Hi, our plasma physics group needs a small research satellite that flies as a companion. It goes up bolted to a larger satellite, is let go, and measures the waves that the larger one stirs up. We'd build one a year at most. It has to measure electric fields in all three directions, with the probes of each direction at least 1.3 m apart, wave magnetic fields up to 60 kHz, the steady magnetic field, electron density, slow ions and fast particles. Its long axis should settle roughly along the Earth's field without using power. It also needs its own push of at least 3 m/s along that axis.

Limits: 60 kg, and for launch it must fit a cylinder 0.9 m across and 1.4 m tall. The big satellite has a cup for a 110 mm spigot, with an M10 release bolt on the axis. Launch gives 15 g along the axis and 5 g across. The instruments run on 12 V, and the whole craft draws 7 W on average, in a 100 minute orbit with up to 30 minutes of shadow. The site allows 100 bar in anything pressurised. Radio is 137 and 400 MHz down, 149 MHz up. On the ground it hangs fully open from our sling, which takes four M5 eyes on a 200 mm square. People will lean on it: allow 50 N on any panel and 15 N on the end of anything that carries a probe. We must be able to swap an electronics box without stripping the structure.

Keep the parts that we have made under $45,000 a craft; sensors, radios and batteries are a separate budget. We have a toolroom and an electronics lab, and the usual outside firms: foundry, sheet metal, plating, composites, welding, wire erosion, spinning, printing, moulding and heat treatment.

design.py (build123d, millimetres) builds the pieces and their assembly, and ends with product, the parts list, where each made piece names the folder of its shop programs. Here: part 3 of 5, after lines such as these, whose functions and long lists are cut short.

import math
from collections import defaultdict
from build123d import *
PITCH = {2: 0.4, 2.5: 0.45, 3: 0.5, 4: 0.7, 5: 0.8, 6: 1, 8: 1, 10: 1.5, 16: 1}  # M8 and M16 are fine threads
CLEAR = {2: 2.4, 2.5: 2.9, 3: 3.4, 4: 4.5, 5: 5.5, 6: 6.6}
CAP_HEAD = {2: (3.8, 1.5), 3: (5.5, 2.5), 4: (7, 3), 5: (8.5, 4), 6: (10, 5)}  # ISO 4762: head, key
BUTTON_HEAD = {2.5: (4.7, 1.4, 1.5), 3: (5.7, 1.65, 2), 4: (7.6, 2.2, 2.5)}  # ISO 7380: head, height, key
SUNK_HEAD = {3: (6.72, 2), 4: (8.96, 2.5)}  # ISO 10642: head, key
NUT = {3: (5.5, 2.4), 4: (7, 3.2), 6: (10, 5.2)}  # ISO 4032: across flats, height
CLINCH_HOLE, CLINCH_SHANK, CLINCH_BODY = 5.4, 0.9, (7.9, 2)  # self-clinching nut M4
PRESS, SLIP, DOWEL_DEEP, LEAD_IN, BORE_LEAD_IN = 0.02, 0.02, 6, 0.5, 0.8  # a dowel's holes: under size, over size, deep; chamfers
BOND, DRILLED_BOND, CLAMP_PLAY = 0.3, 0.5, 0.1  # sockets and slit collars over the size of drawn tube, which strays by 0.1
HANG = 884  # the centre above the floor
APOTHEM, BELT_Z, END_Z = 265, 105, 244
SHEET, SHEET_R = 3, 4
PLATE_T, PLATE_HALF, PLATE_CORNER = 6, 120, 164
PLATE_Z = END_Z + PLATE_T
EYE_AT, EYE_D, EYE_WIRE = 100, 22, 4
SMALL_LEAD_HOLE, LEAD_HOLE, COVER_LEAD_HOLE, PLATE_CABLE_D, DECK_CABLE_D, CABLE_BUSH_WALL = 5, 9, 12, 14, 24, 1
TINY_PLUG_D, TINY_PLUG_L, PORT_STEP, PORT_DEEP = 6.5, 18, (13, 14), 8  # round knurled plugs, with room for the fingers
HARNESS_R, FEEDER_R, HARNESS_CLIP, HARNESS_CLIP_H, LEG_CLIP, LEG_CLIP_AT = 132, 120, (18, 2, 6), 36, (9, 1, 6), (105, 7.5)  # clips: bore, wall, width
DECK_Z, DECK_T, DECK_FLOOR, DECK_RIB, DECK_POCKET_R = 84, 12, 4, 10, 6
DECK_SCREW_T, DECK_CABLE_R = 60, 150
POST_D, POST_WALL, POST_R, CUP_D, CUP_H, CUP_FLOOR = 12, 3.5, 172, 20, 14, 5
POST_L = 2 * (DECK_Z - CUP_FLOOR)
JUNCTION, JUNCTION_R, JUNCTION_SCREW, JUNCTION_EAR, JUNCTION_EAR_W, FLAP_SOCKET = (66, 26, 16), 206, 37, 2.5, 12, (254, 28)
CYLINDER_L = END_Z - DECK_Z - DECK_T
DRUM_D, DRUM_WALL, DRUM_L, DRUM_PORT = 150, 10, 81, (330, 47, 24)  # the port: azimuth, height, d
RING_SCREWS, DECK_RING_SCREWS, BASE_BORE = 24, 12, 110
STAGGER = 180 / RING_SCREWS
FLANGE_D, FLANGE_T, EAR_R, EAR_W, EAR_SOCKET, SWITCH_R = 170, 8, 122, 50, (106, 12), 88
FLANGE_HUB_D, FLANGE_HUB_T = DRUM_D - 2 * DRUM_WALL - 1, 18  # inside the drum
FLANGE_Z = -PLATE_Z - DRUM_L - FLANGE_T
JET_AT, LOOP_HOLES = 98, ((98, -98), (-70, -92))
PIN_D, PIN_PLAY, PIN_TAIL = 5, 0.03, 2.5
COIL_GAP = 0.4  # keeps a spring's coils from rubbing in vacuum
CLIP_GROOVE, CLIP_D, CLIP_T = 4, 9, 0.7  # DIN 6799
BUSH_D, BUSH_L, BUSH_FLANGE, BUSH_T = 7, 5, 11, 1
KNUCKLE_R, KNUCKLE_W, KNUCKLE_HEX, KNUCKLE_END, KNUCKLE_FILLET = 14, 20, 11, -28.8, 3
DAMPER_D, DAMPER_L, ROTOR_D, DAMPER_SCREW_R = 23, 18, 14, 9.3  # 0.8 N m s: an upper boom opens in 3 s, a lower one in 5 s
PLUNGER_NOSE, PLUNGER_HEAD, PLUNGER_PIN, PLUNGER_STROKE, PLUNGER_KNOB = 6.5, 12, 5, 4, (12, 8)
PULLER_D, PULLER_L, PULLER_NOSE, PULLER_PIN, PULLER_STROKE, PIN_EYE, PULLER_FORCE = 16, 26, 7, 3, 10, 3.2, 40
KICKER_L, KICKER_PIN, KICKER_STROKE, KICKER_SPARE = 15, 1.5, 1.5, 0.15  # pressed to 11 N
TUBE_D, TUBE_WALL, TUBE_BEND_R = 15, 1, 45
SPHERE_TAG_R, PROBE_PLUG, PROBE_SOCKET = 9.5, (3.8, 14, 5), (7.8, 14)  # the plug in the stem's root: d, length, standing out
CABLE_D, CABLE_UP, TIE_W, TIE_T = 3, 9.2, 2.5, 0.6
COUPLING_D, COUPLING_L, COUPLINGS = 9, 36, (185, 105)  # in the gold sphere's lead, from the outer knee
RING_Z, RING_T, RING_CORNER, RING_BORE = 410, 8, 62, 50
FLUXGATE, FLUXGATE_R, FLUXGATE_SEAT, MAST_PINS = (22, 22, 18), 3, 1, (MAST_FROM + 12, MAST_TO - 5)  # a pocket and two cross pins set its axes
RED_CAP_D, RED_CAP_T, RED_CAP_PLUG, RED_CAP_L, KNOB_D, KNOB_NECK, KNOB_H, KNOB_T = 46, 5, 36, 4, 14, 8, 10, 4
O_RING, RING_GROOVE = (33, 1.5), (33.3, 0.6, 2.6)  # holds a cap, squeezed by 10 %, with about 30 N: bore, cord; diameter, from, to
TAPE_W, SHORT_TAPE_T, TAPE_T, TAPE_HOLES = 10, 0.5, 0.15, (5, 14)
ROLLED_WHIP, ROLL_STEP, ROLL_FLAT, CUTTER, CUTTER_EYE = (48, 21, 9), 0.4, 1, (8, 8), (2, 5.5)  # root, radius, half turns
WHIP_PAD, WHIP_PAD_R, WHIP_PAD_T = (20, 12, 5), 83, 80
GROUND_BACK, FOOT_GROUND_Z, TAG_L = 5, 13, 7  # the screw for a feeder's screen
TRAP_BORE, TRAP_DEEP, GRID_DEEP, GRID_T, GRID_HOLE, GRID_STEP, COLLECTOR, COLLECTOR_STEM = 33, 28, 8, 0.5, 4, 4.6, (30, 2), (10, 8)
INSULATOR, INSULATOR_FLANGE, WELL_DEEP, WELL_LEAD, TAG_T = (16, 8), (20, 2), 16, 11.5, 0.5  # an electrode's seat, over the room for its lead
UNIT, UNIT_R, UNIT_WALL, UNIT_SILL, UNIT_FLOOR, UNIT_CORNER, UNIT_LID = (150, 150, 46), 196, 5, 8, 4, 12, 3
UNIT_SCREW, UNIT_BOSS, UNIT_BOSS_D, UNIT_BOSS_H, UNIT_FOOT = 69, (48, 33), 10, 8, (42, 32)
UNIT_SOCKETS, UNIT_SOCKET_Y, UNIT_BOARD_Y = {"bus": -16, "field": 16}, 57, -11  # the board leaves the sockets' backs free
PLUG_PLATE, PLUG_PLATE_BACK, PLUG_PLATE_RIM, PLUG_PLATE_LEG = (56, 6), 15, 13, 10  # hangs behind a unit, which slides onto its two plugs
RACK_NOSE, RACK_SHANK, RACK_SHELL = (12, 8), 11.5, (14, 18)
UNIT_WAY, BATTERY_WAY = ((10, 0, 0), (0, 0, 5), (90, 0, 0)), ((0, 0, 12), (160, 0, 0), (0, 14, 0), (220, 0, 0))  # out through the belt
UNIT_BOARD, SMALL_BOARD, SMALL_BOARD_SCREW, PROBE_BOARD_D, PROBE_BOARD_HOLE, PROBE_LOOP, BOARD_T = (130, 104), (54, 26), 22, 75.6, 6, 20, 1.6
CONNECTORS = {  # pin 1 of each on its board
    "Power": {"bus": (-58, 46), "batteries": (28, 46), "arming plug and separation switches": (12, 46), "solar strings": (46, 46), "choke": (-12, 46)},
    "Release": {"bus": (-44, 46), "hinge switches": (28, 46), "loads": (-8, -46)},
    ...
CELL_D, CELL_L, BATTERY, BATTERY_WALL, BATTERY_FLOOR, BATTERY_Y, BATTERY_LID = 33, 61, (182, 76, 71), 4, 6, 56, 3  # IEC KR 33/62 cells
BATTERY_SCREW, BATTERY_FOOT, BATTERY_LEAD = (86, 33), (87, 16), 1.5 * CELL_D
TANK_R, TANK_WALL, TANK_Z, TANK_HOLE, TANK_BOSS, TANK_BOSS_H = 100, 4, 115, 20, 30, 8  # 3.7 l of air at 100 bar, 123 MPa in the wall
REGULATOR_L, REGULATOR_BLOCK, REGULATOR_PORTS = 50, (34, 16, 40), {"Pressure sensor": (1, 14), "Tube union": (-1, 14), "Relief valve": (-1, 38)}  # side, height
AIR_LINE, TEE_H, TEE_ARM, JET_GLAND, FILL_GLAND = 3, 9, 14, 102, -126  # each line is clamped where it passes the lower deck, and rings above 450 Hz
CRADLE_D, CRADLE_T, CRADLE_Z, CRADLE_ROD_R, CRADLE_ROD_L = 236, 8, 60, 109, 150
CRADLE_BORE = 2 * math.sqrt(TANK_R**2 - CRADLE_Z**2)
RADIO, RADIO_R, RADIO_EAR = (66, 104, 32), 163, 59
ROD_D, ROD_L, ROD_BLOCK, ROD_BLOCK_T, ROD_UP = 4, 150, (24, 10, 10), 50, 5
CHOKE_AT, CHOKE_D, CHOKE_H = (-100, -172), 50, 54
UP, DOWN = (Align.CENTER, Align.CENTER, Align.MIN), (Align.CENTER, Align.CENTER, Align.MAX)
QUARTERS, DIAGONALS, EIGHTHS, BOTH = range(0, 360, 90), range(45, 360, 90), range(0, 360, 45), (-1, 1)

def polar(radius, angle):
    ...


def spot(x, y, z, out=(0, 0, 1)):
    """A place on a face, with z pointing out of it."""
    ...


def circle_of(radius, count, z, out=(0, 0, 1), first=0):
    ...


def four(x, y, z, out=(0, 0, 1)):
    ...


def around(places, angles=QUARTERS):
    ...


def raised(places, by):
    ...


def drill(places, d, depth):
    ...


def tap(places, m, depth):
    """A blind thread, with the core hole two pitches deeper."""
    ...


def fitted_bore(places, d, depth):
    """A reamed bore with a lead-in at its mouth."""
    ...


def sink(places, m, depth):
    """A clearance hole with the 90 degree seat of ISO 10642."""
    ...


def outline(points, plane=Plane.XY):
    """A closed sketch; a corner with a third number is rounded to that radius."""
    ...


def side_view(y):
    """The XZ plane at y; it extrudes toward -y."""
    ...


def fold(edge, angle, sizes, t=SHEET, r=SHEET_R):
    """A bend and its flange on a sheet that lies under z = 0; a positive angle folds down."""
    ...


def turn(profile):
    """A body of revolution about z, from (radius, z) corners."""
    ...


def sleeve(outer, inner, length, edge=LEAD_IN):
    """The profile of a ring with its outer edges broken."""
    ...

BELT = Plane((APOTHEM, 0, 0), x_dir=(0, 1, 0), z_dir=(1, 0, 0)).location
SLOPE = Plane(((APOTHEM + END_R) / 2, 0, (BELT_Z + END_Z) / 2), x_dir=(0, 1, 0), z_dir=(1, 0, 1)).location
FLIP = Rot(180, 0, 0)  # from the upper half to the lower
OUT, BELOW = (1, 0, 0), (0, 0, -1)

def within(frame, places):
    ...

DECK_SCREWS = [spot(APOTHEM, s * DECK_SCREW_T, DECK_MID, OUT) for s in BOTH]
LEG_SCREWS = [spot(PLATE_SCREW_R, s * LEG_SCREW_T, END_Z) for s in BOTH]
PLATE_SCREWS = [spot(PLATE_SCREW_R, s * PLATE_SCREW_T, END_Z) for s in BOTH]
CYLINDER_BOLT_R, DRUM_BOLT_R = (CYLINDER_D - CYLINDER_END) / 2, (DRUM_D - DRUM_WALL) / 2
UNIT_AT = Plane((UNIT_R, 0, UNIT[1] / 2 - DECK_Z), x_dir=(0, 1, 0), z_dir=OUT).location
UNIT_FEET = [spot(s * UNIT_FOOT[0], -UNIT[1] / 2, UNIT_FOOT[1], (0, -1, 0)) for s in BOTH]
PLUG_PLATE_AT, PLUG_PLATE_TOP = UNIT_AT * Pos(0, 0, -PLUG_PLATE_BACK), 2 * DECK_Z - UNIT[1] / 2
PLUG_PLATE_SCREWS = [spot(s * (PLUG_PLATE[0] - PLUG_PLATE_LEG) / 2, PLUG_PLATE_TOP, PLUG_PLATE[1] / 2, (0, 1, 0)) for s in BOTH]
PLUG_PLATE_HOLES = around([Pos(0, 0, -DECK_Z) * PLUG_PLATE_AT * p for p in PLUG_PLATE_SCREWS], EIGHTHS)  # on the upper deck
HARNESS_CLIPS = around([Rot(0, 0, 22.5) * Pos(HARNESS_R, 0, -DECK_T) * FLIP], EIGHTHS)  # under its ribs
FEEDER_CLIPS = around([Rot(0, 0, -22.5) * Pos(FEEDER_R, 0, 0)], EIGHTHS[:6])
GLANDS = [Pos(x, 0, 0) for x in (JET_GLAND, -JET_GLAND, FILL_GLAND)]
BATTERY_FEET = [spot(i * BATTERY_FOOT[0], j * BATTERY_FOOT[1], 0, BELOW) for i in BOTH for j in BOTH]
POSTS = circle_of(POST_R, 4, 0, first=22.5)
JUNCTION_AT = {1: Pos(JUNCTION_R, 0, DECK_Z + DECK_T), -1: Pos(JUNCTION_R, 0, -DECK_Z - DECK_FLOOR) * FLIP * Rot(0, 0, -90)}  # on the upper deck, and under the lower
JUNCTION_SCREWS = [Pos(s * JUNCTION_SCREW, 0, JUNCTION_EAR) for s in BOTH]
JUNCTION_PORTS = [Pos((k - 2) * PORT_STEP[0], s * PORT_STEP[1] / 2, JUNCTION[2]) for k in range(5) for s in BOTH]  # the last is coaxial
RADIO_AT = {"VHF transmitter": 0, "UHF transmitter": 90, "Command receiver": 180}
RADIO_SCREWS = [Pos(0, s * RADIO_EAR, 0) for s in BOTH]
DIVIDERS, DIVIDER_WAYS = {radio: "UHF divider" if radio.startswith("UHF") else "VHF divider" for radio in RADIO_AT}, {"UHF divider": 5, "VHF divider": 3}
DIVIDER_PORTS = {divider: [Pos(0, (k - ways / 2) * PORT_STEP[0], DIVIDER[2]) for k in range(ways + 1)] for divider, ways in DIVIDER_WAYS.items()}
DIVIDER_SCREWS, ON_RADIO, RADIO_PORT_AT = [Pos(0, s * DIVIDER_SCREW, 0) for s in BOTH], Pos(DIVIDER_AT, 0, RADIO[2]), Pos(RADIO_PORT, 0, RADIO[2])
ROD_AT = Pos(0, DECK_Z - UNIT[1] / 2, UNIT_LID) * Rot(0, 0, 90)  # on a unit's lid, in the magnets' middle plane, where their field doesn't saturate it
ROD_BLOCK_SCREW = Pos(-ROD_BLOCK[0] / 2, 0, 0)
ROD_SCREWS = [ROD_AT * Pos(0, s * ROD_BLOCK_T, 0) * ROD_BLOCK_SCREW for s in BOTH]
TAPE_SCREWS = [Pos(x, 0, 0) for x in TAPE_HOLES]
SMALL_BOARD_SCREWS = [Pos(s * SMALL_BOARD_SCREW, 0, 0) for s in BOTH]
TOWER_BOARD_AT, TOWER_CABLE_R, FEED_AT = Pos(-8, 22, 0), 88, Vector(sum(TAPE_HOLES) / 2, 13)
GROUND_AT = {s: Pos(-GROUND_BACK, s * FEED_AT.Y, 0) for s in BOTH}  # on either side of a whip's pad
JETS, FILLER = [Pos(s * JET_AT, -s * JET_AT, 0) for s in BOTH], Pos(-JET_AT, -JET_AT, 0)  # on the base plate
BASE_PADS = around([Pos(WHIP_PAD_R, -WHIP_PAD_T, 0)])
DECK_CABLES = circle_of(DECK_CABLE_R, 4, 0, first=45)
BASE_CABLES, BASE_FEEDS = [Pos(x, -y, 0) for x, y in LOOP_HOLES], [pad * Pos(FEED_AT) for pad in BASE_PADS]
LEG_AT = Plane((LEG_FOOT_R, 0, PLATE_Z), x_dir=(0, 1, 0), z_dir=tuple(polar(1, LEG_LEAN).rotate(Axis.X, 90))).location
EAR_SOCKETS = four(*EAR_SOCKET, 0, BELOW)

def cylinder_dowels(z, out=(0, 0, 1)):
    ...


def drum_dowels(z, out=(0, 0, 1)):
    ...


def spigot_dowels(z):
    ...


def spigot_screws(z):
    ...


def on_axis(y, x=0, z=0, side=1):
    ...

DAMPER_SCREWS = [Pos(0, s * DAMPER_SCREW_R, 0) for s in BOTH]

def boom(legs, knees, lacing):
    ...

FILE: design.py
def make_trap_collector():
    (d, t), (stem, high), bore = COLLECTOR, COLLECTOR_STEM, 3 / 2
    with BuildPart() as collector:
        turn([(bore, 0), (stem / 2, 0), (stem / 2, high), (d / 2, high), (d / 2, high + t), (bore, high + t)])
    return collector.part


# Equipment inside

UNIT_BOARD_AT = Pos(0, UNIT_BOARD_Y, UNIT_FLOOR + UNIT_BOSS_H)
UNIT_BOSSES = [UNIT_BOARD_AT * p for p in four(*UNIT_BOSS, 0)]
UNIT_SOCKETS_AT = [spot(x, UNIT_SOCKET_Y, 0, BELOW) for x in UNIT_SOCKETS.values()]


def make_unit_case():
    with BuildPart() as case:
        with BuildSketch():
            RectangleRounded(*UNIT[:2], 3)
        extrude(amount=UNIT[2])
        with BuildSketch(Plane.XY.offset(UNIT_FLOOR)):
            with Locations((0, (UNIT_SILL - UNIT_WALL) / 2)):
                RectangleRounded(UNIT[0] - 2 * UNIT_WALL, UNIT[1] - UNIT_WALL - UNIT_SILL, UNIT_CORNER)
        extrude(amount=UNIT[2], mode=Mode.SUBTRACT)
        with Locations(*UNIT_BOSSES):
            Cylinder(UNIT_BOSS_D / 2, UNIT_BOSS_H, align=DOWN)
        drill(UNIT_BOSSES, 3, UNIT_FLOOR + UNIT_BOSS_H)
        tap(four(UNIT_SCREW, UNIT_SCREW, UNIT[2]), 3, 8)
        drill(UNIT_FEET, 4, UNIT_SILL)
        drill(UNIT_SOCKETS_AT, 16, UNIT_FLOOR)
    return case.part


def make_plug_plate():
    """Hangs from the upper deck by two legs; the belt panel's lead passes between them."""
    (width, t), low, high = PLUG_PLATE, UNIT_SOCKET_Y - PLUG_PLATE_RIM, UNIT_SOCKET_Y + PLUG_PLATE_RIM
    side = [(width / 2, low, 8), (width / 2, PLUG_PLATE_TOP), (width / 2 - PLUG_PLATE_LEG, PLUG_PLATE_TOP), (width / 2 - PLUG_PLATE_LEG, high, 5)]
    with BuildPart() as plate:
        extrude(outline(side + [(-x, *rest) for x, *rest in reversed(side)]), t)
        drill(UNIT_SOCKETS_AT, 16, t)
        tap(PLUG_PLATE_SCREWS, 3, 9.5)
    return plate.part


def make_unit_lid():
    with BuildPart() as lid:
        with BuildSketch():
            RectangleRounded(*UNIT[:2], 3)
        extrude(amount=UNIT_LID)
        drill(four(UNIT_SCREW, UNIT_SCREW, UNIT_LID), CLEAR[3], UNIT_LID)
        drill(ROD_SCREWS, 3, UNIT_LID)
    return lid.part


def unit_board():
    with BuildPart() as board:
        Box(*UNIT_BOARD, BOARD_T, align=UP)
        drill(four(*UNIT_BOSS, BOARD_T), 3.2, BOARD_T)
    return board.part


def make_power_board():
    return unit_board()


def make_release_board():
    return unit_board()


def make_data_board():
    return unit_board()


def make_receiver_board():
    return unit_board()


def make_axial_board():
    return unit_board()


def make_plasma_board():
    return unit_board()


def make_coil_board():
    with BuildPart() as board:
        Box(*SMALL_BOARD, BOARD_T, align=UP)
        drill(raised(SMALL_BOARD_SCREWS, BOARD_T), 3.2, BOARD_T)
    return board.part


def make_probe_board():
    with BuildPart() as board:
        Cylinder(PROBE_BOARD_D / 2, BOARD_T, align=UP)
        drill([Pos(0, 0, BOARD_T)], PROBE_BOARD_HOLE, BOARD_T)
    return board.part


def make_battery_box():
    with BuildPart() as box:
        with BuildSketch():
            RectangleRounded(*BATTERY[:2], 3)
        extrude(amount=BATTERY[2])
        with BuildSketch(Plane.XY.offset(BATTERY_FLOOR)):
            RectangleRounded(5 * CELL_D + 1, BATTERY[1] - 2 * BATTERY_WALL - 1, CELL_D / 2)
        extrude(amount=BATTERY[2], mode=Mode.SUBTRACT)
        tap(four(*BATTERY_SCREW, BATTERY[2]), 3, 8)
        tap(BATTERY_FEET, 4, 10)
    return box.part


def make_battery_lid():
    with BuildPart() as lid:
        with BuildSketch():
            RectangleRounded(*BATTERY[:2], 3)
        extrude(amount=BATTERY_LID)
        drill([Pos(BATTERY_LEAD, 0, BATTERY_LID)], 8, BATTERY_LID)
        drill(four(*BATTERY_SCREW, BATTERY_LID), CLEAR[3], BATTERY_LID)
    return lid.part


def make_magnet_cup():
    bore = (POST_D + BOND) / 2
    with BuildPart() as cup:
        turn(sleeve(CUP_D / 2, 0, CUP_H)[:-1] + [(bore + LEAD_IN, CUP_H), (bore, CUP_H - LEAD_IN), (bore, CUP_FLOOR), (0, CUP_FLOOR)])
        sink([Pos(0, 0, CUP_FLOOR)], 4, CUP_FLOOR)
    return cup.part


def make_deck_post():
    """Holds a magnet, and the upper deck at its height until the frames are on."""
    with BuildPart() as post:
        turn(sleeve(POST_D / 2, POST_D / 2 - POST_WALL, POST_L))
    return post.part


def make_tank_half():
    with BuildPart() as half:
        Sphere(TANK_R, arc_size1=0, align=None)
        Sphere(TANK_R - TANK_WALL, mode=Mode.SUBTRACT)
        drill([Pos(0, 0, TANK_R)], TANK_HOLE, 2 * TANK_WALL)
    return half.part


TANK_BOSS_Z = math.sqrt(TANK_R**2 - (TANK_HOLE / 2) ** 2)


def make_tank_boss():
    plug = TANK_HOLE / 2 - 0.4
    with BuildPart() as boss:
        turn([(4, -4), (plug, -4), (plug, 0), (TANK_BOSS / 2, 0), (TANK_BOSS / 2, 3), (plug, 3), (plug, TANK_BOSS_H), (4, TANK_BOSS_H)])
    return boss.part


def make_cradle_ring():
    with BuildPart() as ring:
        with BuildSketch():
            Circle(CRADLE_D / 2)
            Circle(CRADLE_BORE / 2, mode=Mode.SUBTRACT)
        extrude(amount=CRADLE_T)
        drill(circle_of(CRADLE_ROD_R, 4, CRADLE_T), CLEAR[6], CRADLE_T)
    return ring.part


def make_rod_block():
    with BuildPart() as block:
        with Locations((-ROD_BLOCK[0] / 4, 0, 0)):
            Box(*ROD_BLOCK, align=UP)
        drill([on_axis(ROD_BLOCK[1] / 2, 0, ROD_UP)], ROD_D + BOND, ROD_BLOCK[1])
        drill(raised([ROD_BLOCK_SCREW], ROD_BLOCK[2]), CLEAR[3], ROD_BLOCK[2])
    return block.part


# Bought parts


def hexagon(across, z, height, mode=Mode.ADD):
    with BuildSketch(Plane.XY.offset(z)) as flats:
        RegularPolygon(across / 2, 6, major_radius=False)
    extrude(flats.sketch, height, mode=mode)


def make_cap_screw(m, length):
    head, key = CAP_HEAD[m]
    with BuildPart() as screw:
        turn([(0, -length), (m / 2, -length), (m / 2, 0), (head / 2, 0), (head / 2, m), (0, m)])
        hexagon(key, m, -m / 2, Mode.SUBTRACT)
    return screw.part


def make_button_screw(m, length):
    head, high, key = BUTTON_HEAD[m]
    with BuildPart() as screw:
        turn([(0, -length), (m / 2, -length), (m / 2, 0), (head / 2, 0), (head / 2, high / 4), (0.7 * key, high), (0, high)])
        hexagon(key, high, -0.6 * high, Mode.SUBTRACT)
    return screw.part


def make_sunk_screw(m, length):
    head, key = SUNK_HEAD[m]
    with BuildPart() as screw:
        turn([(0, -length), (m / 2, -length), (m / 2, (m - head) / 2), (head / 2, 0), (0, 0)])
        hexagon(key, 0, -m / 3, Mode.SUBTRACT)
    return screw.part


def make_nut(m):
    with BuildPart() as nut:
        hexagon(NUT[m][0], 0, NUT[m][1])
        drill([FLIP], m, NUT[m][1])
    return nut.part


def make_clinch_nut():
    body, high = CLINCH_BODY[0] / 2, CLINCH_BODY[1]
    with BuildPart() as nut:
        turn([(2, -CLINCH_SHANK), (CLINCH_HOLE / 2, -CLINCH_SHANK), (CLINCH_HOLE / 2, 0), (body, 0), (body, high), (2, high)])
    return nut.part


def make_set_screw():
    with BuildPart() as screw:
        turn([(0, -6), (1.15, -6), (1.5, -5.64), (1.5, 0), (0, 0)])
        hexagon(1.5, 0, -2, Mode.SUBTRACT)
    return screw.part


def make_o_ring():
    with BuildPart() as ring:
        Torus(sum(O_RING) / 2, O_RING[1] / 2)
    return ring.part


def make_rod(d, length, bore=0, align=UP):
    """Dowels, spacers, threaded rods, magnets and other plain cylinders."""
    with BuildPart() as rod:
        Cylinder(d / 2, length, align=align)
        if bore:
            Cylinder(bore / 2, length, align=align, mode=Mode.SUBTRACT)
    return rod.part


def make_clip():
    with BuildPart() as clip:
        with BuildSketch():
            Circle(CLIP_D / 2)
            Circle(CLIP_GROOVE / 2, mode=Mode.SUBTRACT)
            Rectangle(CLIP_D, 0.85 * CLIP_GROOVE, align=(Align.MIN, Align.CENTER), mode=Mode.SUBTRACT)
        extrude(amount=CLIP_T)
    return clip.part


def make_bush():
    with BuildPart() as bush:
        turn([(PIN_D / 2, BUSH_T - BUSH_L), (BUSH_D / 2 - 0.3, BUSH_T - BUSH_L), (BUSH_D / 2, BUSH_T - BUSH_L + LEAD_IN), (BUSH_D / 2, 0), (BUSH_FLANGE / 2, 0), (BUSH_FLANGE / 2, BUSH_T), (PIN_D / 2, BUSH_T)])
    return bush.part


def make_cable_bush(hole, length):
    outer, bore = hole / 2 - 0.1, hole / 2 - CABLE_BUSH_WALL
    with BuildPart() as bush:
        turn([(bore, -length), (outer, -length), (outer, 0), (outer + 1.5, 0), (outer + 1.5, CABLE_BUSH_WALL), (bore, CABLE_BUSH_WALL, LEAD_IN)])
    return bush.part


def make_plunger_body():
    with BuildPart() as body:
        Cylinder(4, PLUNGER_NOSE, align=UP)
        Cylinder(5, 3, align=DOWN)
        hexagon(8, -PLUNGER_HEAD, PLUNGER_HEAD)
        drill([Pos(0, 0, PLUNGER_NOSE)], PLUNGER_PIN + 0.05, PLUNGER_NOSE + PLUNGER_HEAD)
    return body.part


def make_plunger_pin():
    r, tip, (knob, high) = PLUNGER_PIN / 2, PLUNGER_NOSE + PLUNGER_STROKE, PLUNGER_KNOB
    end = -PLUNGER_HEAD - high
    with BuildPart() as pin:
        turn([(0, end), (knob / 2, end, 1), (knob / 2, end + 3), (4, end + 4), (4, -PLUNGER_HEAD), (r, -PLUNGER_HEAD), (r, tip - 0.3), (r - 0.3, tip), (0, tip)])
    return pin.part


def make_damper_case():
    with BuildPart() as case:
        turn(sleeve(DAMPER_D / 2, ROTOR_D / 2 + 0.05, DAMPER_L))
        tap([p * FLIP for p in DAMPER_SCREWS], 2, 6)
    return case.part


def make_damper_rotor():
    with BuildPart() as rotor:
        with Locations((0, 0, DAMPER_L)):
            Cylinder(ROTOR_D / 2, DAMPER_L - 1.5, align=DOWN)
        hexagon(KNUCKLE_HEX + 0.1, 0, DAMPER_L, Mode.SUBTRACT)
    return rotor.part


def make_puller_body():
    with BuildPart() as body:
        turn([(0, -PULLER_L), (PULLER_D / 2 - 1, -PULLER_L), (PULLER_D / 2, 1 - PULLER_L), (PULLER_D / 2, 0), (4, 0), (4, PULLER_NOSE), (0, PULLER_NOSE)])
        drill([Pos(0, 0, PULLER_NOSE)], PULLER_PIN + 0.1, 2 * PULLER_STROKE)
    return body.part


def make_puller_pin():
    with BuildPart() as pin:
        turn([(0, PULLER_NOSE - 2 * PULLER_STROKE), (PULLER_PIN / 2, PULLER_NOSE - 2 * PULLER_STROKE), (PULLER_PIN / 2, PULLER_NOSE - 0.6), (PULLER_PIN / 2 - 0.5, PULLER_NOSE - 0.1), (0, PULLER_NOSE - 0.1)])
    return pin.part


def make_kicker_body():
    with BuildPart() as body:
        Cylinder(2, KICKER_L, align=DOWN)
        drill([Pos()], KICKER_PIN + 0.1, KICKER_L / 2)
    return body.part


def make_kicker_pin():
    r = KICKER_PIN / 2
    with BuildPart() as pin:
        turn([(0, -2 * KICKER_STROKE), (r, -2 * KICKER_STROKE), (r, KICKER_STROKE, 0.8 * r), (0, KICKER_STROKE)])
    return pin.part


def make_screwed_unit(m, shank, across, d, length, tip=0):
    """A switch, valve or socket: a threaded shank under z = 0, a hexagon if a spanner sets it, a round body, and a tip below."""
    with BuildPart() as unit:
        Cylinder(m / 2, shank, align=DOWN)
        if across:
            hexagon(across, 0, 3)
        Cylinder(d / 2, length, align=UP)
        if tip:
            Cylinder(m / 2 - 1.5, shank + tip, align=DOWN)
    return unit.part


def make_plug(m, d, length):
    with BuildPart() as plug:
        turn([(0, 8), (m / 2, 8), (m / 2, 0), (d / 2, 0), (d / 2, 11), (0.4 * d, 12), (0.4 * d, length - 4), (0.34 * d, length), (0, length)])
    return plug.part


def make_lead_plug():
    return make_screwed_unit(5, 6, 0, TINY_PLUG_D, TINY_PLUG_L)


def make_rack_socket():
    return make_screwed_unit(16, 8, 19, RACK_NOSE[0], SOCKET_HEX + RACK_NOSE[1])


def make_rack_plug():
    with BuildPart() as plug:
        add(make_screwed_unit(16, RACK_SHANK, 19, *RACK_SHELL))
        fitted_bore([spot(0, 0, -RACK_SHANK, BELOW)], RACK_NOSE[0] + 0.1, RACK_NOSE[1])
    return plug.part


def make_probe_socket():
    with BuildPart() as socket:
        Cylinder(PROBE_SOCKET[0] / 2, PROBE_SOCKET[1], align=DOWN)
        fitted_bore([Pos()], PROBE_PLUG[0] + 0.05, PROBE_PLUG[2] + LEAD_IN)
    return socket.part


def make_coupling():
    with BuildPart() as coupling:
        r, half = COUPLING_D / 2, COUPLING_L / 2
        end = [(r, half / 2), (r - 1, half / 2), (r - 1, half - 3), (r - 2, half), (0, half)]
        turn(end + [(x, -z) for x, z in reversed(end)])
    return coupling.part


def make_port_box(size, ports, screws):
    """A junction box or divider, with its sockets on top and an ear for each screw."""
    reach = screws[1].position
    with BuildPart() as box:
        Box(*size, align=UP)
        Box(2 * reach.length + 8, JUNCTION_EAR_W, JUNCTION_EAR, rotation=(0, 0, 90 * (reach.Y > reach.X)), align=UP)
        drill(ports, 5, PORT_DEEP)
        drill([Pos(p.position.X, p.position.Y, JUNCTION_EAR) for p in screws], CLEAR[3], JUNCTION_EAR)
    return box.part


def open_ring(sizes, high):
    """A clip's ring about y, open on top."""
    bore, wall, width = sizes
    with BuildSketch(side_view(width / 2)) as ring:
        with Locations((0, high)):
            Circle(bore / 2 + wall)
            Circle(bore / 2, mode=Mode.SUBTRACT)
            Rectangle(bore / 4, bore, align=(Align.CENTER, Align.MIN), mode=Mode.SUBTRACT)
    extrude(ring.sketch, width)


def make_harness_clip():
    with BuildPart() as clip:
        add(make_screwed_unit(4, 8, 7, 5, HARNESS_CLIP_H - HARNESS_CLIP[0] / 2 - 0.5))
        open_ring(HARNESS_CLIP, HARNESS_CLIP_H)
    return clip.part


LEG_CLIP_H = LEG_CLIP[0] / 2 + 2 * LEG_CLIP[1] - 0.5


def make_leg_clip():
    with BuildPart() as clip:
        Box(LEG_CLIP[2], 2 * LEG_CLIP[2], LEG_CLIP[1], align=UP)
        open_ring(LEG_CLIP, LEG_CLIP_H)
    return clip.part


def make_cord_cutter():
    with BuildPart() as cutter:
        add(make_screwed_unit(5, 6, CUTTER[0], CUTTER[0] - 1, CUTTER[1]))
        drill([spot(CUTTER[0] / 2, 0, CUTTER_EYE[1], OUT)], CUTTER_EYE[0], CUTTER[0])
    return cutter.part


def make_tube_gland():
    with BuildPart() as gland:
        add(make_screwed_unit(8, 8, 11, 9, 8))
        drill([Pos(0, 0, 8)], AIR_LINE + 0.1, 16)
    return gland.part


def make_tube_tee():
    with BuildPart() as tee:
        add(make_screwed_unit(8, 8, 13, 10, TEE_H + 5))
        with Locations(spot(0, 0, TEE_H, OUT)):
            Cylinder(4, 2 * TEE_ARM)
    return tee.part


def make_solder_tag():
    with BuildPart() as tag:
        with BuildSketch():
            Circle(3)
            Rectangle(TAG_L, 3, align=(Align.MIN, Align.CENTER))
            Circle(1.6, mode=Mode.SUBTRACT)
        extrude(amount=TAG_T)
    return tag.part


REGULATOR_PORTS_AT = {unit: spot(s * REGULATOR_BLOCK[0] / 2, 0, z, (s, 0, 0)) for unit, (s, z) in REGULATOR_PORTS.items()} | {"Tube tee": Pos(0, 0, REGULATOR_L)}


def make_regulator():
    with BuildPart() as regulator:
        add(make_screwed_unit(8, 8, 17, 30, REGULATOR_L))
        with Locations((0, 0, REGULATOR_L - 4)):
            Box(*REGULATOR_BLOCK, align=DOWN)
        drill(REGULATOR_PORTS_AT.values(), 8, 9)
    return regulator.part


def make_eye_bolt():
    with BuildPart() as eye:
        Cylinder(2.5, 8, align=DOWN)
        Cylinder(6, 4, align=UP)
        with Locations(Pos(0, 0, EYE_D / 2 + 1) * Rot(90, 0, 0)):
            Torus((EYE_D - EYE_WIRE) / 2, EYE_WIRE / 2)
    return eye.part


def make_cable_tie(d, up):
    """Round a boom, and what lies that far above its axis."""
    lean = math.degrees(math.acos((TUBE_D - d) / 2 / up))
    with BuildPart() as tie:
        with BuildSketch():
            for t, mode in ((TIE_T, Mode.ADD), (0, Mode.SUBTRACT)):
                Circle(TUBE_D / 2 + t, mode=mode)
                with Locations((0, up)):
                    Circle(d / 2 + t, mode=mode)
                add(outline([polar(TUBE_D / 2 + t, 90 - lean), Vector(0, up) + polar(d / 2 + t, 90 - lean), Vector(0, up) + polar(d / 2 + t, 90 + lean), polar(TUBE_D / 2 + t, 90 + lean)]), mode=mode)
        extrude(amount=TIE_W)
    return tie.part


def make_fluxgate():
    with BuildPart() as sensor:
        with BuildSketch():
            RectangleRounded(*FLUXGATE[:2], FLUXGATE_R)
        extrude(amount=FLUXGATE[2])
    return sensor.part


def make_radio():
    with BuildPart() as radio:
        Box(*RADIO, align=UP)
        Box(RADIO[0], 2 * RADIO_EAR + 12, 3, align=UP)
        drill(raised(RADIO_SCREWS, 3), CLEAR[3], 3)
        drill([RADIO_PORT_AT], 5, PORT_DEEP)
        tap([ON_RADIO * p for p in DIVIDER_SCREWS], 3, 7)
    return radio.part


def make_battery_pack():
    with BuildPart() as pack:
        with BuildSketch():
            with GridLocations(CELL_D, CELL_D, 5, 2):
                Circle(CELL_D / 2)
            Rectangle(4 * CELL_D, CELL_D)
        extrude(amount=CELL_L)
    return pack.part


def make_choke():
    with BuildPart() as choke:
        turn([(CLEAR[3] / 2, 0), (CHOKE_D / 2, 0, 4), (CHOKE_D / 2, CHOKE_H, 12), (6, CHOKE_H), (6, 4), (CLEAR[3] / 2, 4)])
    return choke.part


# Putting it together

PLACES, BODIES = defaultdict(list), defaultdict(list, frame=[])
GROUPS, JOINS, JOINTS, STOPS, BENDS, FOLLOWERS, SPRINGS, DRIVES, TOOLS, CABLES, FASTENERS = [], [], [], [], [], [], [], [], [], [], {}
CENTRE = Pos(0, 0, HANG)
SIDES = {"right": 0, "rear": 90, "left": 180, "front": 270}
UNITS = {0: "Release", 45: "Receiver", 90: "Power", 135: "Receiver", 180: "Release", 225: "Axial", 270: "Data", 315: "Plasma"}
RECEIVERS = {"right boom": 135, "left boom": 135, "front boom": 45, "rear boom": 45, "front lower boom": 225, "rear lower boom": 225,  # opposite spheres share one
             "loop": 135, "rear coil": 45, "front coil": 225}
SCREW_STANDARD = {"Cap": "ISO4762", "Button": "ISO7380", "Sunk": "ISO10642"}
IN, ABOVE, FORE, AFT = (-1, 0, 0), (0, 0, 1), (0, 1, 0), (0, -1, 0)
SOCKET_HEX, PLUG_L, SMALL_PLUG_L, EAR_SHELL, VALVE_L, SWITCH_L, GAUGE_L, UNION_L = 3, 30, 20, 32, 40, 25, 30, 14


def point(frame, x=0, y=0, z=0):
    return (frame * Pos(x, y, z)).position


def xyz(vector):
    return [round(v, 5) for v in vector]


def heading(frame, way):
    return xyz((point(frame, *way) - frame.position).normalized())


def turned(angle):
    return Rot(0, 0, angle)


class Bench:
    """Copies that are put together in one place. Places count in its frame, and ways in the piece's own."""

    def __init__(self, frame, body="frame"):
        self.frame, self.body, self.steps = frame, body, []

    def place(self, piece, at, body=None):
        PLACES[piece].append(self.frame * at)
        name = f"{piece}-{len(PLACES[piece])}"
        BODIES[body or self.body].append(name)
        return name

    def put(self, piece, *places, way=ABOVE, travel=30, body=None, **joins):
        """One step for each direction that the copies come from; a keyword joins them to a copy."""
        ways = defaultdict(list)
        for at in places or [Pos()]:
            name = self.place(piece, at, body)
            ways[tuple(heading(self.frame * at, way))].append(name)
            JOINS.extend([name, other, how] for how, other in joins.items())
        self.steps += [{"put": names, "from": list(direction), "travel": travel} for direction, names in ways.items()]
        return name

    def reach(self, piece, at, travel, az, depth):
        """A plug that comes in through the body's opening at that azimuth, and then along its own z."""
        self.steps.append({"put": [self.place(piece, at)], "path": [xyz(Vector(heading(self.frame * at, ABOVE)) * travel), xyz(polar(depth, az))]})

    def screw(self, head, m, length, places, body=None):
        piece = f"{head} screw M{m}x{length}"
        FASTENERS[piece] = (head, m, length)
        self.put(piece, *places, travel=length + 2, body=body)

    def dowel(self, into, places):
        self.put("Dowel 3x12", *raised(places, -DOWEL_DEEP), travel=14, press=into)

    def plug(self, size, places, socket=None):
        """Screws a socket into each of those threads, and its plug onto it."""
        self.put(socket or f"Socket {size}", *places, travel=PLUG_L + 12 if socket else 12)
        self.put(f"Plug {size}", *raised(places, SOCKET_HEX), travel=10)

    def line(self, wall, hole, places):
        """Bonds a bush into each of a wall's cable holes."""
        self.put(f"Cable bush {hole}", *places, travel=PLATE_T + 2, glue=wall)

    def group(self):
        GROUPS.append({"group": f"group {len(GROUPS) + 1}", "steps": self.steps})
        return ["@" + GROUPS[-1]["group"]]

    def fit(self, bench, way=ABOVE, travel=40):
        """Brings in what was built aside; the way counts in that bench's frame."""
        self.steps.append({"put": bench.group(), "from": heading(bench.frame, way), "travel": travel})

    def slide_in(self, bench, frame, moves):
        """The same through the belt; the moves lead outward, and count in that frame."""
        self.steps.append({"put": bench.group(), "path": [xyz(point(frame, *move) - frame.position) for move in moves]})

    def aside(self, at=Pos(), body=None):
        return Bench(self.frame * at, body or self.body)

    def unit(self, piece, at, name, stroke, travel, way=BELOW):
        """A bought unit that is screwed in, with a pin that slides along its z."""
        pair = [self.place(f"{piece} body", at), self.place(f"{piece} pin", at, name)]
        at = self.frame * at
        self.steps.append({"put": pair, "from": heading(at, way), "travel": travel})
        JOINTS.append({"name": name, "type": "slide", "on": "frame", "moves": name, "at": xyz(at.position), "axis": heading(at, (0, 0, stroke)), "range": [0, abs(stroke)]})
        return pair

    def puller(self, at, name):
        pair = self.unit("Puller", at, name, PULLER_STROKE, PULLER_NOSE + 2)
        DRIVES.append({"joint": name, "by": pair, "rated": PULLER_FORCE, "peak": PULLER_FORCE, "speed": 20})

    def hold_down(self, boom, clevis, kicker, puller):
        """Fits a boom's clevis with its spring plunger and its pin puller."""
        CLEVISES[boom] = clevis, self.unit("Kicker", kicker, f"{boom} kicker", -KICKER_STROKE, 2 * KICKER_L + 2, ABOVE)[1]
        self.puller(puller, f"{boom} pin")

    def pin(self, piece, at, grip, body=None):
        self.put(piece, at, travel=grip + 10, body=body)
        self.put("Clip", *[at * Pos(0, 0, s * (grip / 2 + 0.5) - CLIP_T / 2) for s in BOTH], way=IN, travel=12, body=body)

    def hinge(self, name, fold, after, axis=FORE):
        JOINTS.append({"name": name, "type": "hinge", "on": "frame", "moves": name, "at": xyz(self.frame.position), "axis": heading(self.frame, axis), "range": [0, fold], "after": after})

    def tie(self, piece, at, *tied):
        name = self.place(piece, at)
        JOINS.extend([name, other, "tie"] for other in tied)
        return name

    def spring(self, piece, at, sizes, first, second, way):
        """Its first leg bears on one body, its second on the other."""
        wire, radius, angle, legs = sizes
        tips = point(self.frame * at, radius, -legs[0]), point(self.frame * at * turned(angle), radius, legs[1], (wire + COIL_GAP) * angle / 360)
        SPRINGS.append({"copy": self.put(piece, at, way=way, body="frame"), "from": [first, xyz(tips[0])], "to": [second, xyz(tips[1])]})


def stow(boom, fold, lug):
    """A folded boom's tongue stops in the vee of its clevis, and presses the spring plunger in."""
    clevis, kicker = CLEVISES[boom]
    STOPS.append({"joint": boom, "at": fold, "between": [lug, clevis]})
    FOLLOWERS.append({"joint": f"{boom} kicker", "between": [kicker, lug], "toward": -1})


def taken_off(side, gear):
    """Where a piece of ground equipment and its screw are, once both are away; the undone screw goes with its piece."""
    name = f"{side} {gear}"
    return {f"{name} screw": PROP_UNDO + 360 * round(PROP_AWAY / PITCH[GROUND_GEAR[gear]]), name: PROP_AWAY}


def take_off(side, gear, at):
    """Lets a piece of ground equipment come out along its screw."""
    name, screw, seat = f"{side} {gear}", f"{side} {gear} screw", CENTRE * at
    gone = taken_off(side, gear)[screw]
    way = {"at": xyz(seat.position), "axis": heading(seat, ABOVE), "comes_out": True}
    JOINTS.append({"name": name, "type": "slide", "on": "frame", "moves": name, **way, "range": [0, PROP_AWAY], "after": {screw: gone}})
    JOINTS.append({"name": screw, "type": "screw", "on": "frame", "moves": screw, **way, "pitch": PITCH[GROUND_GEAR[gear]], "range": [0, gone]})


def via(frame, *points, body="frame"):
    return [(body, point(frame, *p)) for p in points]


def cable(d, finish, corners, bend=None):
    """Straight runs from corner to corner, with round bends."""
    through = []
    for k, (body, at) in enumerate(corners):
        legs = {s: corners[k + s][1] - at for s in BOTH if 0 <= k + s < len(corners)}
        back = 0
        if len(legs) == 2:
            turn_by = math.radians(180 - legs[-1].get_angle(legs[1]))
            back = min(max((bend or 4 * d) * math.tan(turn_by / 2), 2), *((0.48 if 0 < k + s < len(corners) - 1 else 0.9) * leg.length for s, leg in legs.items()))
        through += [[body, xyz(at + leg.normalized() * back), xyz(leg.normalized() * s)] for s, leg in legs.items()]
    CABLES.append({"d": d, "finish": finish, "through": through})


HARNESS_Z, FEEDER_Z, PLUG_R = DECK_Z - HARNESS_CLIP_H, DECK_Z + DECK_T + HARNESS_CLIP_H, UNIT_R - PLUG_PLATE_BACK - RACK_SHELL[1]
GREY, WHITE, ORANGE, YELLOW, BLACK = "#b9b6ae plastic", "white plastic", "#d9681e plastic", "#d8c27a plastic", "black plastic"
POLES = ((1, ORANGE), (-1, WHITE))  # the two single cores of a pair


def ring_way(corners, goals, radius, z):
    """Round the body's axis from the last corner to the nearest goal: that goal's frame, and the corners."""
    last = corners[-1][1]
    az = 45 * round(math.degrees(math.atan2(last.Y, last.X)) / 45)
    turn_by = min(((goal - az + 180) % 360 - 180 for goal in goals), key=abs)
    frames = [CENTRE * turned(az + math.copysign(k * 22.5, turn_by)) for k in range(abs(turn_by) * 2 // 45 + 1)]
    return frames[-1], [corner for frame in frames for corner in via(frame, (radius if turn_by else DECK_CABLE_R, 0, z))]


def into_plug(frame, socket):
    return via(frame, *[(PLUG_R - back, UNIT_SOCKETS[socket], HARNESS_Z) for back in (16, 0)])


def lead(d, finish, corners, unit, socket="field"):
    """A cable that joins the ring harness, and follows it to a plug of the unit at that azimuth, or of the nearest of that kind."""
    goal, ring = ring_way(corners, [az for az, kind in UNITS.items() if unit in (az, kind)], HARNESS_R, HARNESS_Z)
    cable(d, finish, corners + ring + into_plug(goal, socket))


def terminals(az, up):
    """From the terminals of the junction box on that diagonal, through the deck beside it."""
    side = -JUNCTION[1] / 2
    return via(CENTRE * turned(az) * JUNCTION_AT[up], (0, side, 12), (-14, side - 16, 12)) + via(CENTRE * turned(az), (DECK_CABLE_R, 0, up * 118), (DECK_CABLE_R, 0, up * 70))


def branch(az, up, unit):
    """The harness's branch from a junction box to a unit; gives the last corners of a lead that is soldered to it."""
    if (az % 360, up, unit) not in BRANCHES:
        BRANCHES.add((az % 360, up, unit))
        lead(3, GREY, terminals(az, up), unit)
    return terminals(az, up)[1::-1]


def into_tail(plug):
    return via(CENTRE * plug, (0, 0, TINY_PLUG_L + 14), (0, 0, TINY_PLUG_L))


def port(craft, az, up, unit):
    """Plugs a lead for that unit into the junction box behind a corner cover; gives the lead's last corners."""
    branch(az, up, unit)
    at = turned(az) * JUNCTION_AT[up] * JUNCTION_PORTS[PORTS[az % 360, up]]
    PORTS[az % 360, up] += 1
    craft.reach("Lead plug M5", at, 25, az, 120)
    return into_tail(at)


def radio_at(radio):
    return turned(RADIO_AT[radio]) * Pos(RADIO_R, 0, DECK_Z + DECK_T)

def feeder(corners, radio):
    """An aerial's coaxial cable, through the clips round the tank to a plug of its own on its radio's divider."""
    goal, ring = ring_way(corners, [RADIO_AT[radio]], FEEDER_R, FEEDER_Z)
    PORTS[radio] += 1
    plug = radio_at(radio) * ON_RADIO * DIVIDER_PORTS[DIVIDERS[radio]][PORTS[radio]]
    ring[-1] = ("frame", (ring[-2][1] + ring[-1][1]) / 2)
    cable(1.5, BLACK, corners + ring + via(CENTRE * plug, (-20, 0, TINY_PLUG_L + 10)) + into_tail(plug))


def coaxial_port(craft, az, up, radio):
    """Plugs a whip's feeder into the junction box behind its cover, from where a second length goes on to the radio."""
    feeder(terminals(az, up)[:3] if up > 0 else terminals(az, up) + terminals(az, 1)[:1:-1], radio)
    at = turned(az) * JUNCTION_AT[up] * JUNCTION_PORTS[-1]
    craft.reach("Coaxial plug", at, 25, az, 120)
    return into_tail(at)


def to_harness(az, up=1):
    """From an end of the body through a deck's hole on that diagonal."""
    return via(CENTRE * turned(az), (DECK_CABLE_R, 0, up * 175), (DECK_CABLE_R, 0, up * 70))


def through_top(az, t=0):
    return via(CENTRE * turned(az), (TOWER_CABLE_R, t, PLATE_Z + 20), (TOWER_CABLE_R, t, END_Z - 22), (DECK_CABLE_R, 0, 185))


def leg_clip(side):
    return LEG_AT * Pos(side * LEG_CLIP_AT[1], LEG_CLIP_AT[0], 0)


def down_tower(az, side, t):
    """Through a clip on a leg, and through the top plate."""
    here, across = CENTRE * turned(az), side * (t - 28) * 0.65
    clip = via(here * leg_clip(side), *[(across, along, LEG_CLIP_H) for along in (14, -14)])
    return via(here, (62, side * t, RING_Z)) + clip + via(here, (100, side * (t + 8), 290)) + through_top(az + side * 45, side * (t - 26) / 2)


def fit_junctions(bench, deck, up):
    """deck: from the body's frame to the bench's."""
    boxes = around([deck * JUNCTION_AT[up]], DIAGONALS)
    bench.put("Junction box", *boxes)
    bench.screw("Button", 3, 6, [box * p for box in boxes for p in JUNCTION_SCREWS])


def rack(half, kind):
    return f"Rack {half} data" if kind == "Data" else f"Rack {half}"


def build_unit(craft, az, kind):
    """It slides in through the belt onto its two plugs, and two screws from under the deck hold it there."""
    unit = craft.aside(turned(az) * UNIT_AT)
    unit.put("Unit case")
    unit.put(rack("socket", kind), *UNIT_SOCKETS_AT, travel=12)
    unit.put(f"{kind} board", UNIT_BOARD_AT, travel=UNIT[2])
    unit.screw("Button", 3, 8, raised(UNIT_BOSSES, BOARD_T))
    unit.put("Unit lid", Pos(0, 0, UNIT[2]))
    unit.screw("Button", 3, 10, four(UNIT_SCREW, UNIT_SCREW, UNIT[2] + UNIT_LID))
    damper = unit.aside(Pos(0, 0, UNIT[2]) * ROD_AT)
    rod = damper.put("Damping rod", on_axis(-ROD_L / 2, 0, ROD_UP))
    for s in BOTH:
        damper.put("Rod block", Pos(0, s * ROD_BLOCK_T, 0), way=(0, s, 0), travel=35, glue=rod)
    unit.fit(damper)
    unit.screw("Button", 3, 14, raised(ROD_SCREWS, UNIT[2] + ROD_BLOCK[2]))
    craft.slide_in(unit, turned(az), UNIT_WAY)
    craft.screw("Cap", 4, 10, [turned(az) * UNIT_AT * p for p in raised(UNIT_FEET, DECK_FLOOR)])
    for name, at in CONNECTORS[kind].items():  # from a socket's back, over the board
        x, over = UNIT_SOCKETS["bus" if name in ("bus", "choke", "hinges") else "field"], 26
        cable(1.5, YELLOW, via(unit.frame, (x, UNIT_SOCKET_Y, 8), (x, UNIT_SOCKET_Y, UNIT_FLOOR + UNIT_BOSS_H + over)) + via(unit.frame * UNIT_BOARD_AT, (*at, over), (*at, BOARD_T)))
    here = CENTRE * turned(az)
    cable(5, GREY, into_plug(here, "bus")[::-1] + via(here * turned(22.5), (HARNESS_R, 0, HARNESS_Z)) + into_plug(here * turned(45), "bus"))  # the bus, from plug to plug
    if kind in ("Receiver", "Axial", "Plasma"):
        lead(2, WHITE, into_plug(here, "bus")[::-1], "Data")  # its signals
    if az == RECEIVERS["front boom"]:
        lead(2, WHITE, into_plug(here, "bus")[::-1], "Axial", "bus")  # the mean of its two spheres


def build_battery(craft, at, az):
    """It goes in through the belt before the unit at that azimuth, and has a plug of its own."""
    at, top = Pos(0, 0, -DECK_Z) * at, BATTERY[2] + BATTERY_LID
    battery, socket = craft.aside(at), Pos(BATTERY_LEAD, 0, top)
    box = battery.put("Battery box")
    battery.put("Battery pack", Pos(0, 0, BATTERY_FLOOR), travel=BATTERY[2], glue=box)
    battery.put("Battery lid", Pos(0, 0, BATTERY[2]))
    battery.put("Socket M8", socket, travel=12)
    battery.screw("Button", 3, 10, four(*BATTERY_SCREW, top))
    craft.slide_in(battery, at, BATTERY_WAY)
    craft.screw("Cap", 4, 20, [at * p for p in raised(BATTERY_FEET, DECK_T)])
    craft.reach("Plug M8", at * socket * Pos(0, 0, SOCKET_HEX), 10, az, APOTHEM)
    for s, finish in POLES:
        cable(1.5, finish, via(battery.frame, (BATTERY_LEAD, s * CELL_D / 2, BATTERY_FLOOR + CELL_L), (BATTERY_LEAD, s * (CELL_D / 2 - 4), BATTERY[2] - 1.5), (BATTERY_LEAD, s * 4, BATTERY[2] - 1.5)))
    lead(3, ORANGE, via(battery.frame * socket, *[(0, 0, SOCKET_HEX + SMALL_PLUG_L + more) for more in (0, 14)]), "Power")


def build_radio(upper, radio):
    """A divider on its lid gives each aerial a matched socket; the divider's first socket is its input."""
    at, divider = upper.frame.inverse() * CENTRE * radio_at(radio), DIVIDERS[radio]
    upper.put(radio, at)
    upper.screw("Button", 3, 8, [at * p for p in raised(RADIO_SCREWS, 3)])
    upper.put(divider, at * ON_RADIO)
    upper.screw("Button", 3, 8, [at * ON_RADIO * p for p in raised(DIVIDER_SCREWS, JUNCTION_EAR)])
    upper.put("Coaxial plug", at * RADIO_PORT_AT, *[at * ON_RADIO * p for p in DIVIDER_PORTS[divider]], travel=10)
    cable(1.5, BLACK, into_tail(radio_at(radio) * RADIO_PORT_AT)[::-1] + into_tail(radio_at(radio) * ON_RADIO * DIVIDER_PORTS[divider][0]))
    lead(3, GREY, via(upper.frame * at, (0, RADIO[1] / 2, 22), (-8, 72, 22)) + via(CENTRE * turned(RADIO_AT[radio] + 45), (DECK_CABLE_R, -6, 118), (DECK_CABLE_R, -6, 70)), "Data")


def build_decks(craft):
    """The harness hangs in its clips under the upper deck, with its plugs in their plates."""
    deck = Pos(0, 0, -DECK_Z)
    craft.line(craft.put("Lower deck", deck), DECK_CABLE_D, [deck * p for p in DECK_CABLES])
    cylinder = craft.aside(Pos(0, 0, -END_Z))
    cylinder.dowel(cylinder.put("Load cylinder"), cylinder_dowels(CYLINDER_L) + cylinder_dowels(0, BELOW))
    craft.fit(cylinder, BELOW)
    craft.screw("Sunk", 4, 20, circle_of(CYLINDER_BOLT_R, DECK_RING_SCREWS, -DECK_Z))
    craft.put("Tube gland", *[deck * p for p in GLANDS], travel=10)
    fit_junctions(craft, Pos(), -1)
    cups = [deck * p for p in POSTS]
    craft.put("Magnet cup", *cups)
    craft.screw("Sunk", 4, 12, raised(cups, CUP_FLOOR))
    for k, at in enumerate(raised(cups, CUP_FLOOR)):
        post = craft.put("Deck post", at, glue=f"Magnet cup-{k + 1}")
        craft.put("Bar magnet", at, travel=POST_L + 2, glue=post)

    upper, body = craft.aside(Pos(0, 0, DECK_Z + DECK_T)), Pos(0, 0, -DECK_Z - DECK_T)
    upper.line(upper.put("Upper deck"), DECK_CABLE_D, DECK_CABLES)
    cups = [Pos(0, 0, -DECK_T) * p * FLIP for p in POSTS]
    upper.put("Magnet cup", *cups)
    upper.screw("Sunk", 4, 12, raised(cups, CUP_FLOOR))
    upper.put("Socket M5", *around([spot(*FLAP_SOCKET, -DECK_T, BELOW)]), travel=12)
    upper.put("Harness clip", *HARNESS_CLIPS, *FEEDER_CLIPS, travel=10)
    for az, kind in UNITS.items():
        plate = upper.aside(body * turned(az) * PLUG_PLATE_AT)
        plate.put("Plug plate")
        plate.put(rack("plug", kind), *UNIT_SOCKETS_AT, travel=RACK_SHANK + 2)
        upper.fit(plate, AFT)
    upper.screw("Sunk", 3, 20, PLUG_PLATE_HOLES)
    fit_junctions(upper, body, 1)
    build_tank(upper.aside(body * Pos(0, 0, TANK_Z)), upper)
    for radio in RADIO_AT:
        build_radio(upper, radio)
    upper.put("Bus choke", Pos(*CHOKE_AT))
    upper.screw("Cap", 3, 12, [Pos(*CHOKE_AT, 4)])
    lead(3, ORANGE, via(upper.frame * Pos(*CHOKE_AT), (0, CHOKE_D / 2, 25), (2, 50, 25)) + via(CENTRE * turned(225), (DECK_CABLE_R, 5, 118), (DECK_CABLE_R, 5, 70)), "Power", "bus")
    for az in DIAGONALS:  # a quarter's six strings are joined in its junction box
        for s, finish in POLES:
            lead(1.5, finish, [(body, at + Vector(0, 0, 0.8 * s)) for body, at in terminals(az, 1)], "Power")
    craft.fit(upper, travel=120)


def air_line(start, gland, valve):
    """Out between the batteries, down through its gland, and on to a valve in the base plate."""
    x, foot = gland.position.X, point(FLIP * valve)
    # The air lines are stainless tube 3 x 0.5, listed among the cables
    cable(AIR_LINE, "stainless steel", [("frame", start), ("frame", Vector(x, 0, start.Z))] + via(CENTRE, (x, 0, -DECK_Z - 30), (foot.X, foot.Y, VALVE_L + 24 - END_Z), (foot.X, foot.Y, VALVE_L - END_Z)))


def build_tank(tank, deck):
    rods, port_at = circle_of(CRADLE_ROD_R, 4, 0), Pos(0, 0, TANK_BOSS_Z + TANK_BOSS_H)
    halves = []
    for half, fitting in ((Pos(), "Burst disc"), (FLIP, "Regulator")):
        side = tank.aside(half)
        halves.append(side.put("Tank half"))
        side.put("Tank boss", Pos(0, 0, TANK_BOSS_Z), weld=halves[-1])
        side.put(fitting, port_at)
        tank.fit(side)
    JOINS.append([*halves, "weld"])
    for fitting, at in REGULATOR_PORTS_AT.items():
        tank.put(fitting, FLIP * port_at * at, travel=10)
    ports = {fitting: tank.frame * FLIP * port_at * at for fitting, at in REGULATOR_PORTS_AT.items()}
    lead(2, WHITE, via(ports["Pressure sensor"], (0, 0, GAUGE_L), (0, 0, 90)), "Data")
    cradle = Bench(tank.frame)
    cradle.steps = deck.steps
    cradle.put("Rod M6x150", *raised(rods, CRADLE_ROD_L / 2), travel=CRADLE_ROD_L)
    for half in (FLIP, Pos()):
        cradle.put("Cradle ring", half * Pos(0, 0, CRADLE_Z), travel=50)
        cradle.put("Nut M6", *[half * p for p in raised(rods, CRADLE_Z + CRADLE_T)], travel=10)
        if half is FLIP:
            cradle.fit(tank, travel=200)
    air_line(point(ports["Tube union"], z=UNION_L), GLANDS[2], FILLER)
    for s, gland, jet, az in zip((1, -1), GLANDS, JETS[::-1], (45, 225)):
        air_line(point(ports["Tube tee"], s * TEE_ARM, 0, TEE_H), gland, jet)
        cable(2, WHITE, via(CENTRE * turned(az), (JET_AT * math.sqrt(2) + 6, 0, VALVE_L - END_Z)) + to_harness(az, -1)[:1] + branch(az, -1, "Release"))


def build_frame(craft):
    for az in DIAGONALS:
        craft.put("Belt frame", turned(az) * BELT)
    for half in (Pos(), FLIP):
        for az in QUARTERS:
            frame = craft.aside(turned(az) * half * SLOPE)
            frame.put("Clinch nut", *within(SLOPE, [p * FLIP for p in raised(LEG_SCREWS + PLATE_SCREWS, -SHEET)]), travel=4, press=frame.put("Slope frame"))
            craft.fit(frame, travel=30)
    craft.screw("Button", 4, 12, around([half * p for half in (Pos(), FLIP) for p in DECK_SCREWS], EIGHTHS))


def red_cap(bench, at, mouth):
    cap = bench.aside(at)
    cap.put("Red cap")
    ring = cap.place("O ring", Pos(0, 0, -sum(RING_GROOVE[1:]) / 2))
    cap.steps.append({"put": [ring], "in_place": "opened"})
    JOINS.append([ring, mouth, "press"])
    bench.fit(cap, travel=RED_CAP_L + 2)


def fit_whip(bench, piece, at, side, ground):
    """A tape on its pad, under two nylon screws. Its feeder's core goes to a tag under the first, on that side, and the screen to a tag at ground; gives the feeder's first corners."""
    t, seat = SHORT_TAPE_T if piece == "Short whip" else TAPE_T, at * Pos(0, 0, WHIP_PAD[2])
    bench.put("Whip pad", at, travel=10)
    if piece == "Short whip":  # it bends away from its plate
        bench.put(piece, seat * Pos(0, 0, t) * FLIP, way=BELOW, travel=10)
    else:
        bench.put(piece, seat, travel=10)
    first, second = (seat * p for p in raised(TAPE_SCREWS, t))
    tag = first * turned(90 * side)
    bench.put("Solder tag", tag, ground, travel=5)
    bench.put("Nylon screw", *raised([first], TAG_T), second, travel=14)
    bench.screw("Button", 3, 6, raised([ground], TAG_T))
    screen = via(bench.frame * ground, (TAG_L - 1, 0, TAG_T), (TAG_L - 1, 0, 8))
    cable(1, WHITE, via(bench.frame * tag, (TAG_L - 1, 0, TAG_T), (TAG_L + 5, 0, TAG_T + 2)) + screen[::-1])
    return screen


def build_base(craft):
    base = craft.aside(FLIP * Pos(0, 0, PLATE_Z))
    plate = base.put("Base plate")
    base.line(plate, PLATE_CABLE_D, BASE_CABLES)
    base.line(plate, LEAD_HOLE, BASE_FEEDS)
    drum = base.aside(Pos(0, 0, DRUM_L) * FLIP)
    drum.dowel(drum.put("Base drum"), drum_dowels(DRUM_L) + drum_dowels(0, BELOW))
    base.fit(drum, BELOW)
    base.screw("Cap", 5, 16, circle_of(DRUM_BOLT_R, RING_SCREWS, -PLATE_T, BELOW, STAGGER))
    base.put("Jet valve", *[p * FLIP for p in raised(JETS, -PLATE_T)])
    base.put("Fill valve", FILLER * Pos(0, 0, -PLATE_T) * FLIP)
    craft.fit(base, travel=VALVE_L + 10)
    craft.screw("Cap", 5, 16, circle_of(CYLINDER_BOLT_R, RING_SCREWS, -PLATE_Z, BELOW))
    craft.screw("Button", 4, 12, around([FLIP * p for p in raised(LEG_SCREWS + PLATE_SCREWS, PLATE_T)]))
    for az, pad in zip(QUARTERS, BASE_PADS):
        at = FLIP * Pos(0, 0, PLATE_Z) * pad
        inboard = via(CENTRE * at * Pos(FEED_AT), (0, 0, 8), (0, 0, -30)) + to_harness(45 - az, -1) + terminals(45 - az, 1)[:1:-1]
        feeder(fit_whip(craft, "Short whip", at, 1, at * GROUND_AT[1]) + inboard, "UHF transmitter")
    flange = craft.aside(Pos(0, 0, FLANGE_Z))
    flange.dowel(flange.put("Ribbed spigot"), spigot_dowels(0))
    flange.put("Drum flange")
    flange.screw("Cap", 6, 30, spigot_screws(FLANGE_HUB_T))
    flange.put("Separation switch", *circle_of(SWITCH_R, 2, FLANGE_T, first=90))
    flange.plug("M16", EAR_SOCKETS, "Cable socket M16")
    craft.fit(flange, BELOW)
    craft.screw("Cap", 5, 20, circle_of(DRUM_BOLT_R, RING_SCREWS, FLANGE_Z, BELOW, STAGGER))
    end, shell = FLANGE_Z - SOCKET_HEX - PLUG_L, FLANGE_Z + FLANGE_T + EAR_SHELL
    for s, (x, y) in zip((1, -1), LOOP_HOLES):  # the arming loops, and a separation switch between the two sockets of each ear
        for k, finish in zip(BOTH, (ORANGE, YELLOW)):
            socket, hole = (s * EAR_SOCKET[0], k * EAR_SOCKET[1]), (x + 2.5 * k, y)
            loop = via(CENTRE, (*socket, end), (*socket, end - 22), (socket[0], (socket[1] + y) / 2, end - 18 - 4 * k), (*hole, end + 50), (*hole, -215))
            cable(4, finish, loop + to_harness(270 + s * 45, -1)[:1] + branch(270 + s * 45, -1, "Power"), 80)
            round_drum = [(*tuple(polar(s * (SWITCH_R + 2 * k), a))[:2], shell + 14) for a in (90, 60, 30)]
            cable(2, WHITE, via(CENTRE, (0, s * (SWITCH_R + 2 * k), FLANGE_Z + FLANGE_T + SWITCH_L), *round_drum, (*socket, shell + 16), (*socket, shell)))
